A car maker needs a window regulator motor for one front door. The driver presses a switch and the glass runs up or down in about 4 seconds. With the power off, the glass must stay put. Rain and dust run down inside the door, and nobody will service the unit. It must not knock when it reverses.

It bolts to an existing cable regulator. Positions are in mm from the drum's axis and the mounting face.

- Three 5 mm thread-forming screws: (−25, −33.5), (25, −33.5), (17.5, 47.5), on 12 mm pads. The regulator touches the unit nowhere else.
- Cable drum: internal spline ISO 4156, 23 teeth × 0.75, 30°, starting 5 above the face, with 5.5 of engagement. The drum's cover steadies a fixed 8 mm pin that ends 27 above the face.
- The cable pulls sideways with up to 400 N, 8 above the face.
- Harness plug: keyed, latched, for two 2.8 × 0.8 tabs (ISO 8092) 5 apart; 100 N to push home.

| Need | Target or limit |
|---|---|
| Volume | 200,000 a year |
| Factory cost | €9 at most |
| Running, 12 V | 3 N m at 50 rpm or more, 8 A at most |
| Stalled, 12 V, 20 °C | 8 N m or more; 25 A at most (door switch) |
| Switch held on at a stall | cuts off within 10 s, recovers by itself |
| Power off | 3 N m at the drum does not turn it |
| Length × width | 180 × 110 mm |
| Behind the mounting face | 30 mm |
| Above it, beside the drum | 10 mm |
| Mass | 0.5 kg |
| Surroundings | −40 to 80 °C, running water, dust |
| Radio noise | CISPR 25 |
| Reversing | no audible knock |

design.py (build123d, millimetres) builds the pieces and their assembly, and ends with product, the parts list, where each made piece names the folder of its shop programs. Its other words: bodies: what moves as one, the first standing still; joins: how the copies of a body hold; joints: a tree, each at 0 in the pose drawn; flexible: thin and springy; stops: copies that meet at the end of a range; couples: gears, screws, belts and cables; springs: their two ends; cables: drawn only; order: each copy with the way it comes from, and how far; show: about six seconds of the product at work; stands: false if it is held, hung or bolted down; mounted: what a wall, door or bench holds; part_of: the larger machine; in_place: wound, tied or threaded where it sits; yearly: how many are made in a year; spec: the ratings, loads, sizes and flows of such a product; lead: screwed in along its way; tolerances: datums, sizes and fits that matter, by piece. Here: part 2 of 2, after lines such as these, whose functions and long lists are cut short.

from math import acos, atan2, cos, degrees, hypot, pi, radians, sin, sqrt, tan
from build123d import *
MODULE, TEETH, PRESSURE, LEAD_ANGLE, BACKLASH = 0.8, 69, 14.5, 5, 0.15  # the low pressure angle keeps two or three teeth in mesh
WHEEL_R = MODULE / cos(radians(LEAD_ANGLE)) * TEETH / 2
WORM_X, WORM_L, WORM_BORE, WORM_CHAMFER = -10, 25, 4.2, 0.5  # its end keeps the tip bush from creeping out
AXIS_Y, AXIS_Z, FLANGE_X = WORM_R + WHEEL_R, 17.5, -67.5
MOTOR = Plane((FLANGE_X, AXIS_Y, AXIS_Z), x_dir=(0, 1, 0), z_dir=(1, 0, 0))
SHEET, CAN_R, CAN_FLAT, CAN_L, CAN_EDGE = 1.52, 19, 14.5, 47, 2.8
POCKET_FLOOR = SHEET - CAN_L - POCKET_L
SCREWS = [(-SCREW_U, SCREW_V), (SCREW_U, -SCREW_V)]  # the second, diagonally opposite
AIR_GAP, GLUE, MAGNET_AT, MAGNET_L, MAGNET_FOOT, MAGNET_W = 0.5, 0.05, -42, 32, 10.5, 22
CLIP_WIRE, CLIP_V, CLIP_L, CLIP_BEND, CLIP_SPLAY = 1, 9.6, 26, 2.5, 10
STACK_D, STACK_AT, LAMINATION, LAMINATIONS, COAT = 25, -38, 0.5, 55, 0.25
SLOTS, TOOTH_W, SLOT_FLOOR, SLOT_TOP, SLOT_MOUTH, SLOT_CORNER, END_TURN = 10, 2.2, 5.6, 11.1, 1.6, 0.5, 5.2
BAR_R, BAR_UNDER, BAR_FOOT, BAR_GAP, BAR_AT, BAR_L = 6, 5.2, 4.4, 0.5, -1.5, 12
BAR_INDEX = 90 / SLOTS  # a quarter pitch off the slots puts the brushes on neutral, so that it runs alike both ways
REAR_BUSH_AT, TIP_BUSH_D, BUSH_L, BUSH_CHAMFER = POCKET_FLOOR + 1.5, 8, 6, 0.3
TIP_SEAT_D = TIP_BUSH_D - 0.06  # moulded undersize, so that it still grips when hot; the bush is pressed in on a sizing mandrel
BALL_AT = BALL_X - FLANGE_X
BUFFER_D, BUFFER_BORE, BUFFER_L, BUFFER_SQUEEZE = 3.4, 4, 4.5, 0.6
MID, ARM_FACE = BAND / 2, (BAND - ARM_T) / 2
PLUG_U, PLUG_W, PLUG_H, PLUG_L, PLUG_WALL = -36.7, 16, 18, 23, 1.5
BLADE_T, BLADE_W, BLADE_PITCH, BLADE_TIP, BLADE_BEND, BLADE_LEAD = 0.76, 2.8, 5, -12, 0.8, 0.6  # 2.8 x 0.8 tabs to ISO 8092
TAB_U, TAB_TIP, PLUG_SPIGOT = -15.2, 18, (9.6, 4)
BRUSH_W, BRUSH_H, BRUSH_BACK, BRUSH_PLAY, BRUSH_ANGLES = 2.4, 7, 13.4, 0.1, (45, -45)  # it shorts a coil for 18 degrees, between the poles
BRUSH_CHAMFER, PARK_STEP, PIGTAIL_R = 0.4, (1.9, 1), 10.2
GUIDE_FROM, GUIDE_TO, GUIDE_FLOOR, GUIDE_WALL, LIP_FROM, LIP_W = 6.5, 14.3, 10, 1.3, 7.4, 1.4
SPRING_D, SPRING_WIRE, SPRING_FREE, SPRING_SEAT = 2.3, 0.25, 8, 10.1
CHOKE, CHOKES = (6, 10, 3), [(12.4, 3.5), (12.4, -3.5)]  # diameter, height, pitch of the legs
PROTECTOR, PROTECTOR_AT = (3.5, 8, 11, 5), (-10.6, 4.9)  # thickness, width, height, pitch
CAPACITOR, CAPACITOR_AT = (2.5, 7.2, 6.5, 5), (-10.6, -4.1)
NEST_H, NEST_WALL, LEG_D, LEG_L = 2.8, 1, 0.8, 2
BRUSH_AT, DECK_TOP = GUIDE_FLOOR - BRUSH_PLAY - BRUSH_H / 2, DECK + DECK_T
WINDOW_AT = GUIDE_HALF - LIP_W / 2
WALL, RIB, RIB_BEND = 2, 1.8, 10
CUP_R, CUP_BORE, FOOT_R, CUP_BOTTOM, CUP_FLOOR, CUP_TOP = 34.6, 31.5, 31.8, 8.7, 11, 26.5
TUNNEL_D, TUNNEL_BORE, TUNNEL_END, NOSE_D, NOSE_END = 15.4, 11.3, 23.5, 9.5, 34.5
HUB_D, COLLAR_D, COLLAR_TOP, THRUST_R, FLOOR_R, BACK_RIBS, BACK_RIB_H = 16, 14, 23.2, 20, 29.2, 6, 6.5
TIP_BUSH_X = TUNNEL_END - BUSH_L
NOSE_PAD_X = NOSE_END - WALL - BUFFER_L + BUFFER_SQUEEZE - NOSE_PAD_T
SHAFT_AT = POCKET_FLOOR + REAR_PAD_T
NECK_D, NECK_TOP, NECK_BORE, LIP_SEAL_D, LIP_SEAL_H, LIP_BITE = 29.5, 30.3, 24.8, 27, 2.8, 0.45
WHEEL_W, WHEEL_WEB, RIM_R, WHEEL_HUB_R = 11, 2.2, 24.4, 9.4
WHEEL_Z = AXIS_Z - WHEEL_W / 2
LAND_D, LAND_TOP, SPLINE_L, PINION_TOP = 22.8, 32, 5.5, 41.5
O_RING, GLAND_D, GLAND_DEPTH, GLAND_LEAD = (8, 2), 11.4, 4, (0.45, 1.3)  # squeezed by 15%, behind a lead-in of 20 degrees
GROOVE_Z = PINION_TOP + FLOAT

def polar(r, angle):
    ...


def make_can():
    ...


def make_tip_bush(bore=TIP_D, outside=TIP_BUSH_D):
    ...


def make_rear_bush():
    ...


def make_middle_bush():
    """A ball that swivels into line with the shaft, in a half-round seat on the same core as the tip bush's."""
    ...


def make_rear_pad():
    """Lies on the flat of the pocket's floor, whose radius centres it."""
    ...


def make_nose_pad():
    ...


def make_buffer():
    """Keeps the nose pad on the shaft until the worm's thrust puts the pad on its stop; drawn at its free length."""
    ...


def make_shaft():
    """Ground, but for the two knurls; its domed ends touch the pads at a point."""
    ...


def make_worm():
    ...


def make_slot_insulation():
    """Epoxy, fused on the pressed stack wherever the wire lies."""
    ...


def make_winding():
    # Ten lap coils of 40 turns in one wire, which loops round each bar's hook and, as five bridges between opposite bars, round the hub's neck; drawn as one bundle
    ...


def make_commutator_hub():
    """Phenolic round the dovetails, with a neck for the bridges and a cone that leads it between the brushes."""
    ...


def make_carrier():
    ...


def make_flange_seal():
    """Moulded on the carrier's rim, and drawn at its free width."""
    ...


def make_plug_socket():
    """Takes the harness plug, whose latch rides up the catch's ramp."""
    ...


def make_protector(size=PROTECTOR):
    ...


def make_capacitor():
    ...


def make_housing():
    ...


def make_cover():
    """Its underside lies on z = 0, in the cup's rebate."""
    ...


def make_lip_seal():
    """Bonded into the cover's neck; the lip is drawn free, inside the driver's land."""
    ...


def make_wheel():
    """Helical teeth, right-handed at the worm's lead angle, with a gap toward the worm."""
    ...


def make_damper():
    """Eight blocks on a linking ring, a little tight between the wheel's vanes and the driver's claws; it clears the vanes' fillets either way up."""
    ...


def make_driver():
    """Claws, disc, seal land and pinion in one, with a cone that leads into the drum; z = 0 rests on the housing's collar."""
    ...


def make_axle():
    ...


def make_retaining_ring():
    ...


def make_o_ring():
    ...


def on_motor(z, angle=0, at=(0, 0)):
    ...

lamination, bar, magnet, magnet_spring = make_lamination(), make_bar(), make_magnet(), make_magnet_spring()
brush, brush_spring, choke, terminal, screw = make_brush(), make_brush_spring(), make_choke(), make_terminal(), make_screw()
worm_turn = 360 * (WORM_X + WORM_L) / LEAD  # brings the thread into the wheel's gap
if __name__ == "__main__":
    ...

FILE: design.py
    assembly = Compound(children=[
        Location() * make_housing(),  # Gear housing-1
        Location() * make_axle(),  # Axle-1
        Pos(0, 0, WHEEL_Z) * make_wheel(),  # Worm wheel-1
        Pos(0, 0, WHEEL_Z + WHEEL_WEB) * make_damper(),  # Damper-1
        Pos(0, 0, COLLAR_TOP + GLAND_LEAD[1] + O_RING[1] / 2) * make_o_ring(),  # O-ring-1
        Pos(0, 0, COLLAR_TOP) * make_driver(),  # Driver-1
        Pos(0, 0, CUP_TOP - WALL) * make_cover(),  # Cover-1
        Pos(0, 0, NECK_TOP - LIP_SEAL_H) * make_lip_seal(),  # Lip seal-1
        Pos(0, 0, GROOVE_Z) * make_retaining_ring(),  # Retaining ring-1
        on_motor(0) * make_can(),  # Can-1
        *[on_motor(-SHEET, at=at) * Rot(180, 0, 0) * screw for at in SCREWS],  # Flange screw
        *[on_motor(MAGNET_AT, angle) * magnet for angle in (0, 180)],  # Magnet
        *[on_motor(SHEET - CAN_L + CLIP_WIRE / 2, angle, (0, CLIP_V)) * magnet_spring for angle in (0, 180)],  # Magnet spring
        on_motor(POCKET_FLOOR) * make_rear_pad(),  # Rear thrust pad-1
        on_motor(REAR_BUSH_AT) * make_rear_bush(),  # Rear bush-1
        on_motor(BALL_AT) * make_middle_bush(),  # Middle bush-1
        on_motor(TIP_BUSH_X - FLANGE_X) * make_tip_bush(),  # Tip bush-1
        on_motor(NOSE_PAD_X - FLANGE_X) * make_nose_pad(),  # Nose thrust pad-1
        on_motor(NOSE_END - WALL - BUFFER_L - FLANGE_X) * make_buffer(),  # Thrust buffer-1
        on_motor(SHAFT_AT) * make_shaft(),  # Shaft-1
        on_motor(WORM_X + WORM_L - FLANGE_X, worm_turn) * Rot(180, 0, 0) * make_worm(),  # Worm-1
        *[on_motor(STACK_AT + k * LAMINATION) * lamination for k in range(LAMINATIONS)],  # Lamination
        on_motor(STACK_AT) * make_slot_insulation(),  # Slot insulation-1
        on_motor(STACK_AT) * make_winding(),  # Winding-1
        on_motor(BAR_AT, BAR_INDEX) * make_commutator_hub(),  # Commutator hub-1
        *[on_motor(BAR_AT, BAR_INDEX + 360 * k / SLOTS) * bar for k in range(SLOTS)],  # Commutator bar
        on_motor(0) * make_carrier(),  # Brush carrier-1
        on_motor(0) * make_flange_seal(),  # Flange seal-1
        on_motor(ARM_FACE, at=(PLUG_U, 0)) * make_plug_socket(),  # Plug socket-1
        *[on_motor(0, at=(0, side * BLADE_PITCH / 2)) * terminal for side in (1, -1)],  # Terminal
        *[on_motor(BRUSH_AT, angle) * brush for angle in BRUSH_ANGLES],  # Brush
        *[on_motor(BRUSH_AT, angle, (SPRING_SEAT, 0)) * Rot(0, 90, 0) * brush_spring for angle in BRUSH_ANGLES],  # Brush spring
        *[on_motor(DECK_TOP, at=at) * choke for at in CHOKES],  # Choke
        on_motor(DECK_TOP, at=PROTECTOR_AT) * make_protector(),  # Thermal protector-1
        on_motor(DECK_TOP, at=CAPACITOR_AT) * make_capacitor(),  # Capacitor-1
    ])


def point(u, v, z):
    return list(MOTOR.from_local_coords((u, v, z)))


def leg(at, size, side):
    return at[0], at[1] + side * size[-1] / 2, DECK_TOP + size[-2] + LEG_L


def wire(*stops, start="frame"):
    return {"d": LEG_D, "finish": "copper", "through": [["frame" if k else start, point(*at), [way[2], way[0], way[1]]] for k, (at, way) in enumerate(stops)]}


def wiring():
    # Blade, protector, choke, brush; brush, choke, blade; and the capacitor across the blades.
    rise, fall, across = (0, 0, 1), (0, 0, -1), (1, 0, 0)
    tab = {side: (TAB_U, side * BLADE_PITCH / 2, TAB_TIP) for side in (1, -1)}
    over = DECK_TOP + PROTECTOR[2] + LEG_L + 1.5
    leads = [wire((tab[1], rise), ((TAB_U + 1, BLADE_PITCH / 2, over - 2), (0.5, 0, 1)), (leg(PROTECTOR_AT, PROTECTOR, -1), fall))]
    for side, start, choke, (brush, _, angle) in zip((1, -1), (leg(PROTECTOR_AT, PROTECTOR, 1), tab[-1]), CHOKES, FEEDS):
        window = [(Vector(PIGTAIL_R, WINDOW_AT, z).rotate(Axis.Z, angle), rise) for z in (BRUSH_AT + BRUSH_H / 2, DECK_TOP + NEST_H)]
        leads += [wire((start, rise), ((-4, side * 8, over), across), ((6, side * 5.5, over), (1, -side, 0)), (leg(choke, CHOKE, -side), fall)),
                  wire(*window, ((9, side * 8.5, over - 1.5), (1, -side, 0.5)), (leg(choke, CHOKE, side), fall), start=brush),
                  wire((tab[side], rise), (leg(CAPACITOR_AT, CAPACITOR, side), fall))]
    return leads

def made(folder, material, finish, **more):
    return {"folder": folder, "material": material, "finish": finish, **more}


def copies(name, count):
    return [f"{name}-{k + 1}" for k in range(count)]


def put(name, way, travel):
    return {"put": [name], "from": way, "travel": travel}


STACK, BARS = copies("Lamination", LAMINATIONS), copies("Commutator bar", SLOTS)
FEEDS = list(zip(("upper brush", "lower brush"), copies("Brush", 2), BRUSH_ANGLES))
COMMUTATOR = "hook commutator, 10 bars, 5 x 12 x 12"
AHEAD, BEHIND, ABOVE = [1, 0, 0], [-1, 0, 0], [0, 0, 1]

product = {
    "name": "Power window gear motor",
    "yearly": 200000,
    "part_of": "car window regulator", "stands": False, "mounted": ["Gear housing-1"],
    "pieces": {
        "Gear housing": made("gear_housing", "PBT-GF30", "black plastic"),
        "Cover": made("cover", "PBT-GF30", "#2a2a2c plastic"),
        "Axle": made("axle", "bolt steel 23MnB4", "zinc steel"),
        "Worm wheel": made("worm_wheel", "acetal (POM)", "#f0ead2 plastic"),
        "Damper": made("damper", "rubber NBR", "black rubber"),
        "Driver": made("driver", "acetal (POM)", "#f4f0e4 plastic"),
        "Lip seal": made("lip_seal", "rubber CR", "black rubber"),  # bears ozone as well as the gear's grease
        "Can": made("can", "steel DC01", "zinc steel"),
        "Magnet spring": made("magnet_spring", "spring steel", "steel", flexible=True),
        "Rear thrust pad": made("rear_pad", "spring steel", "steel"),
        "Nose thrust pad": made("nose_pad", "spring steel", "steel"),
        "Thrust buffer": made("buffer", "rubber NBR", "black rubber"),
        "Shaft": made("shaft", "steel C45", "steel"),
        "Worm": made("worm", "alloy steel 42CrMo4", "steel"),
        "Lamination": made("lamination", "electrical steel M400-50A", "steel"),
        "Brush carrier": made("brush_carrier", "PBT-GF30", "#dccb8c plastic"),
        "Flange seal": made("flange_seal", "TPE", "#999c80 plastic"),
        "Plug socket": made("plug_socket", "PBT-GF30", "#d9c23e plastic"),
        "Terminal": made("terminal", "brass C260", "tin"),
        "Brush spring": made("brush_spring", "spring steel", "steel"),
        "Flange screw": {"bought": "TAPPING 3.5x13"},
        "O-ring": {"bought": "ORING 8x2"},
        "Retaining ring": {"bought": "flat-wire snap ring SW 8, 1.3 x 1.0", "material": "spring steel", "finish": "zinc steel", "flexible": True},
        "Rear bush": {"bought": "oil-filled sintered bronze bush ISO 2795, 5 x 10 x 6", "material": "sintered bronze", "finish": "bronze"},
        "Middle bush": {"bought": "oil-filled sintered bronze spherical bush, 5 x 13 x 9", "material": "sintered bronze", "finish": "bronze"},
        "Tip bush": {"bought": "oil-filled sintered bronze bush ISO 2795, 4 x 8 x 6", "material": "sintered bronze", "finish": "bronze"},
        "Commutator hub": {"bought": COMMUTATOR, "material": "bakelite", "finish": "#4a2c1c plastic"},
        "Commutator bar": {"bought": COMMUTATOR, "material": "copper", "finish": "copper"},
        "Slot insulation": {"bought": "epoxy coating resin for armatures, class 180", "material": "epoxy resin", "finish": "#2f6f9f plastic", "grams": 2},
        "Magnet": {"bought": "ferrite arc magnet 390 mT, HcJ 350 kA/m, north pole inward", "material": "ferrite", "finish": "dark grey", "grams": 15.5},
        "Winding": {"bought": "enamelled copper wire 0.315 mm, class 180", "material": "copper", "finish": "copper", "grams": 27},
        "Brush": {"bought": "copper-graphite brush 2.4 x 7 x 7.4 with pigtail", "material": "graphite", "finish": "dark grey", "grams": 0.5},
        "Choke": {"bought": "radial suppression choke 1.5 uH 8 A, 6 x 10", "material": "ferrite", "finish": "copper", "grams": 1},
        "Thermal protector": {"bought": "self-resetting bimetal motor protector 16 V, 150 C; carries 7 A at 85 C, opens in 6 s at 20 A", "finish": "steel", "grams": 1},
        "Capacitor": {"bought": "film capacitor 100 nF 63 V, pitch 5", "finish": "blue plastic", "grams": 0.3},
    },
    "bodies": {
        "frame": ["Gear housing-1"],
        **{name: [brush] for name, brush, _ in FEEDS},
        "armature": ["Shaft-1", "Worm-1", "Slot insulation-1", "Winding-1", "Commutator hub-1", *STACK, *BARS],
        "output": ["Worm wheel-1", "Damper-1", "Driver-1"],
    },
    "joins": [
        ["Gear housing-1", "Axle-1", "overmould"], ["Tip bush-1", "Gear housing-1", "press"], ["Retaining ring-1", "Axle-1", "snap"],
        ["Cover-1", "Gear housing-1", "weld"], ["Plug socket-1", "Brush carrier-1", "weld"],  # ultrasonic; the ridges that melt away are not drawn
        ["Lip seal-1", "Cover-1", "overmould"], ["Rear bush-1", "Can-1", "press"], ["Middle bush-1", "Gear housing-1", "press"],
        *[[magnet, "Can-1", "glue"] for magnet in copies("Magnet", 2)],
        # Each spring is wedged between the magnets' feet by its own 4 N, and clings to them only once they are magnetised
        *[[spring, magnet, "magnet"] for spring in copies("Magnet spring", 2) for magnet in copies("Magnet", 2)],
        *[[name, "Shaft-1", "press"] for name in ("Worm-1", "Commutator hub-1", *STACK)],
        *[["Slot insulation-1", name, "glue"] for name in (STACK[0], STACK[-1])], ["Winding-1", "Slot insulation-1", "tie"],
        *[["Winding-1", name, "weld"] for name in BARS],  # resistance fused
        *[["Brush carrier-1", name, "overmould"] for name in copies("Terminal", 2)], ["Flange seal-1", "Brush carrier-1", "overmould"],
        *[[name, "Brush carrier-1", "glue"] for name in ("Choke-1", "Choke-2", "Thermal protector-1", "Capacitor-1")],  # a dab of epoxy in each nest
    ],
    "joints": [
        {"name": "motor", "type": "hinge", "on": "frame", "moves": "armature", "at": point(0, 0, 0), "axis": AHEAD},
        {"name": "pinion", "type": "hinge", "on": "frame", "moves": "output", "at": [0, 0, AXIS_Z], "axis": ABOVE},
        *[{"name": name, "type": "slide", "on": "frame", "moves": name, "at": point(*polar(SPRING_SEAT, angle), BRUSH_AT), "axis": [0, *polar(1, angle)],
           "range": [0, GUIDE_TO - BRUSH_BACK]} for name, _, angle in FEEDS],  # as drawn, new; worn, they stand up to 2 further in
    ],
    "stops": [{"joint": name, "at": at, "between": [brush, other]} for (name, brush, _), bar in zip(FEEDS, (BARS[1], BARS[-1]))
              for at, other in ((0, bar), (GUIDE_TO - BRUSH_BACK, "Brush carrier-1"))],
    "couples": [{"follows": "pinion", "drive": "motor", "ratio": 1 / TEETH, "between": ["Worm wheel-1", "Worm-1"]}],
    "springs": [{"copy": name, "from": [body, point(*polar(SPRING_SEAT, angle), BRUSH_AT)], "to": ["frame", point(*polar(GUIDE_TO, angle), BRUSH_AT)]}
                for name, (body, _, angle) in zip(copies("Brush spring", 2), FEEDS)],
    "cables": wiring(),
    "tolerances": {"Gear housing": {"features": [{"at": [TIP_BUSH_X + BUSH_L / 2, AXIS_Y, AXIS_Z], "d": TIP_SEAT_D, "size": "JS11"}]}},
    # The stack is pressed on as one, the commutator is indexed to its slots, and the wound armature is skimmed and balanced
    # The brushes' parking pins are pulled once the carrier is over the commutator; gears, pads and seals are greased
    "order": [
        {"put": ["Axle-1"]}, put("Gear housing-1", ABOVE, 60), put("Thrust buffer-1", BEHIND, 105), put("Nose thrust pad-1", BEHIND, 105), put("Tip bush-1", BEHIND, 95),
        {"group": "motor", "steps": [
            {"put": ["Shaft-1"]}, *[put(name, BEHIND, 50) for name in STACK[::-1]],
            {"put": ["Slot insulation-1"], "in_place": "poured"}, {"put": ["Commutator hub-1", *BARS], "from": AHEAD, "travel": 105},
            {"put": ["Winding-1"], "in_place": "wound"},
            {"group": "carrier", "steps": [
                {"put": copies("Terminal", 2)}, put("Brush carrier-1", AHEAD, 25), put("Flange seal-1", AHEAD, 45), put("Plug socket-1", BEHIND, 20),
                *[{"put": [f"{name}-{k + 1}"], "path": [[0, *polar(-inward, angle)], [-20, 0, 0]]}
                  for k, angle in enumerate(BRUSH_ANGLES) for name, inward in (("Brush spring", 12.5), ("Brush", 7))],
                {"put": ["Choke-1", "Choke-2", "Thermal protector-1", "Capacitor-1"], "from": AHEAD, "travel": 35}]},
            put("@carrier", AHEAD, 115), put("Middle bush-1", AHEAD, 65), put("Worm-1", AHEAD, 45),
            {"group": "stator", "steps": [
                {"put": ["Can-1"]}, put("Rear thrust pad-1", AHEAD, 60), put("Rear bush-1", AHEAD, 60),
                {"put": copies("Magnet", 2), "from": AHEAD, "travel": 50}, {"put": copies("Magnet spring", 2), "from": AHEAD, "travel": 50}]},
            put("@stator", BEHIND, 60)]},
        put("@motor", BEHIND, 105), {"put": copies("Flange screw", 2), "from": BEHIND, "travel": 20},
        {**put("Worm wheel-1", ABOVE, 45), "lead": 2 * pi * WHEEL_R / tan(radians(LEAD_ANGLE)), "at": [0, 0, 0]},
        put("Damper-1", ABOVE, 45), put("O-ring-1", ABOVE, 35), put("Driver-1", ABOVE, 45),
        {"group": "lid", "steps": [{"put": ["Cover-1"]}, put("Lip seal-1", ABOVE, 10)]}, put("@lid", ABOVE, 35), put("Retaining ring-1", ABOVE, 15),
    ],
    "show": [{"move": {"motor": 360 * TEETH}, "seconds": 3, "steady": True}, {"move": {"motor": 0}, "seconds": 3, "steady": True}],
    "spec": {
        "size": [160, 98, 54], "grams": 410, "volts": 12, "watts": 84,
        "work": [{"drive": "motor", "by": "motor", "out": "pinion", "travel": 360 / TEETH, "newtons": 3000, "rated": 90}],
        "loads": [{"joint": "pinion", "newton_metres": 9},
                  {"on": "Driver-1", "newtons": 400, "way": AHEAD, "at": [0, 0, LAND_TOP + SPLINE_L / 2]},  # the cable's pull at stall
                  {"on": "Plug socket-1", "newtons": 100, "way": AHEAD, "at": point(PLUG_U, 0, ARM_FACE - WALL)}],  # plugging in
    },
}
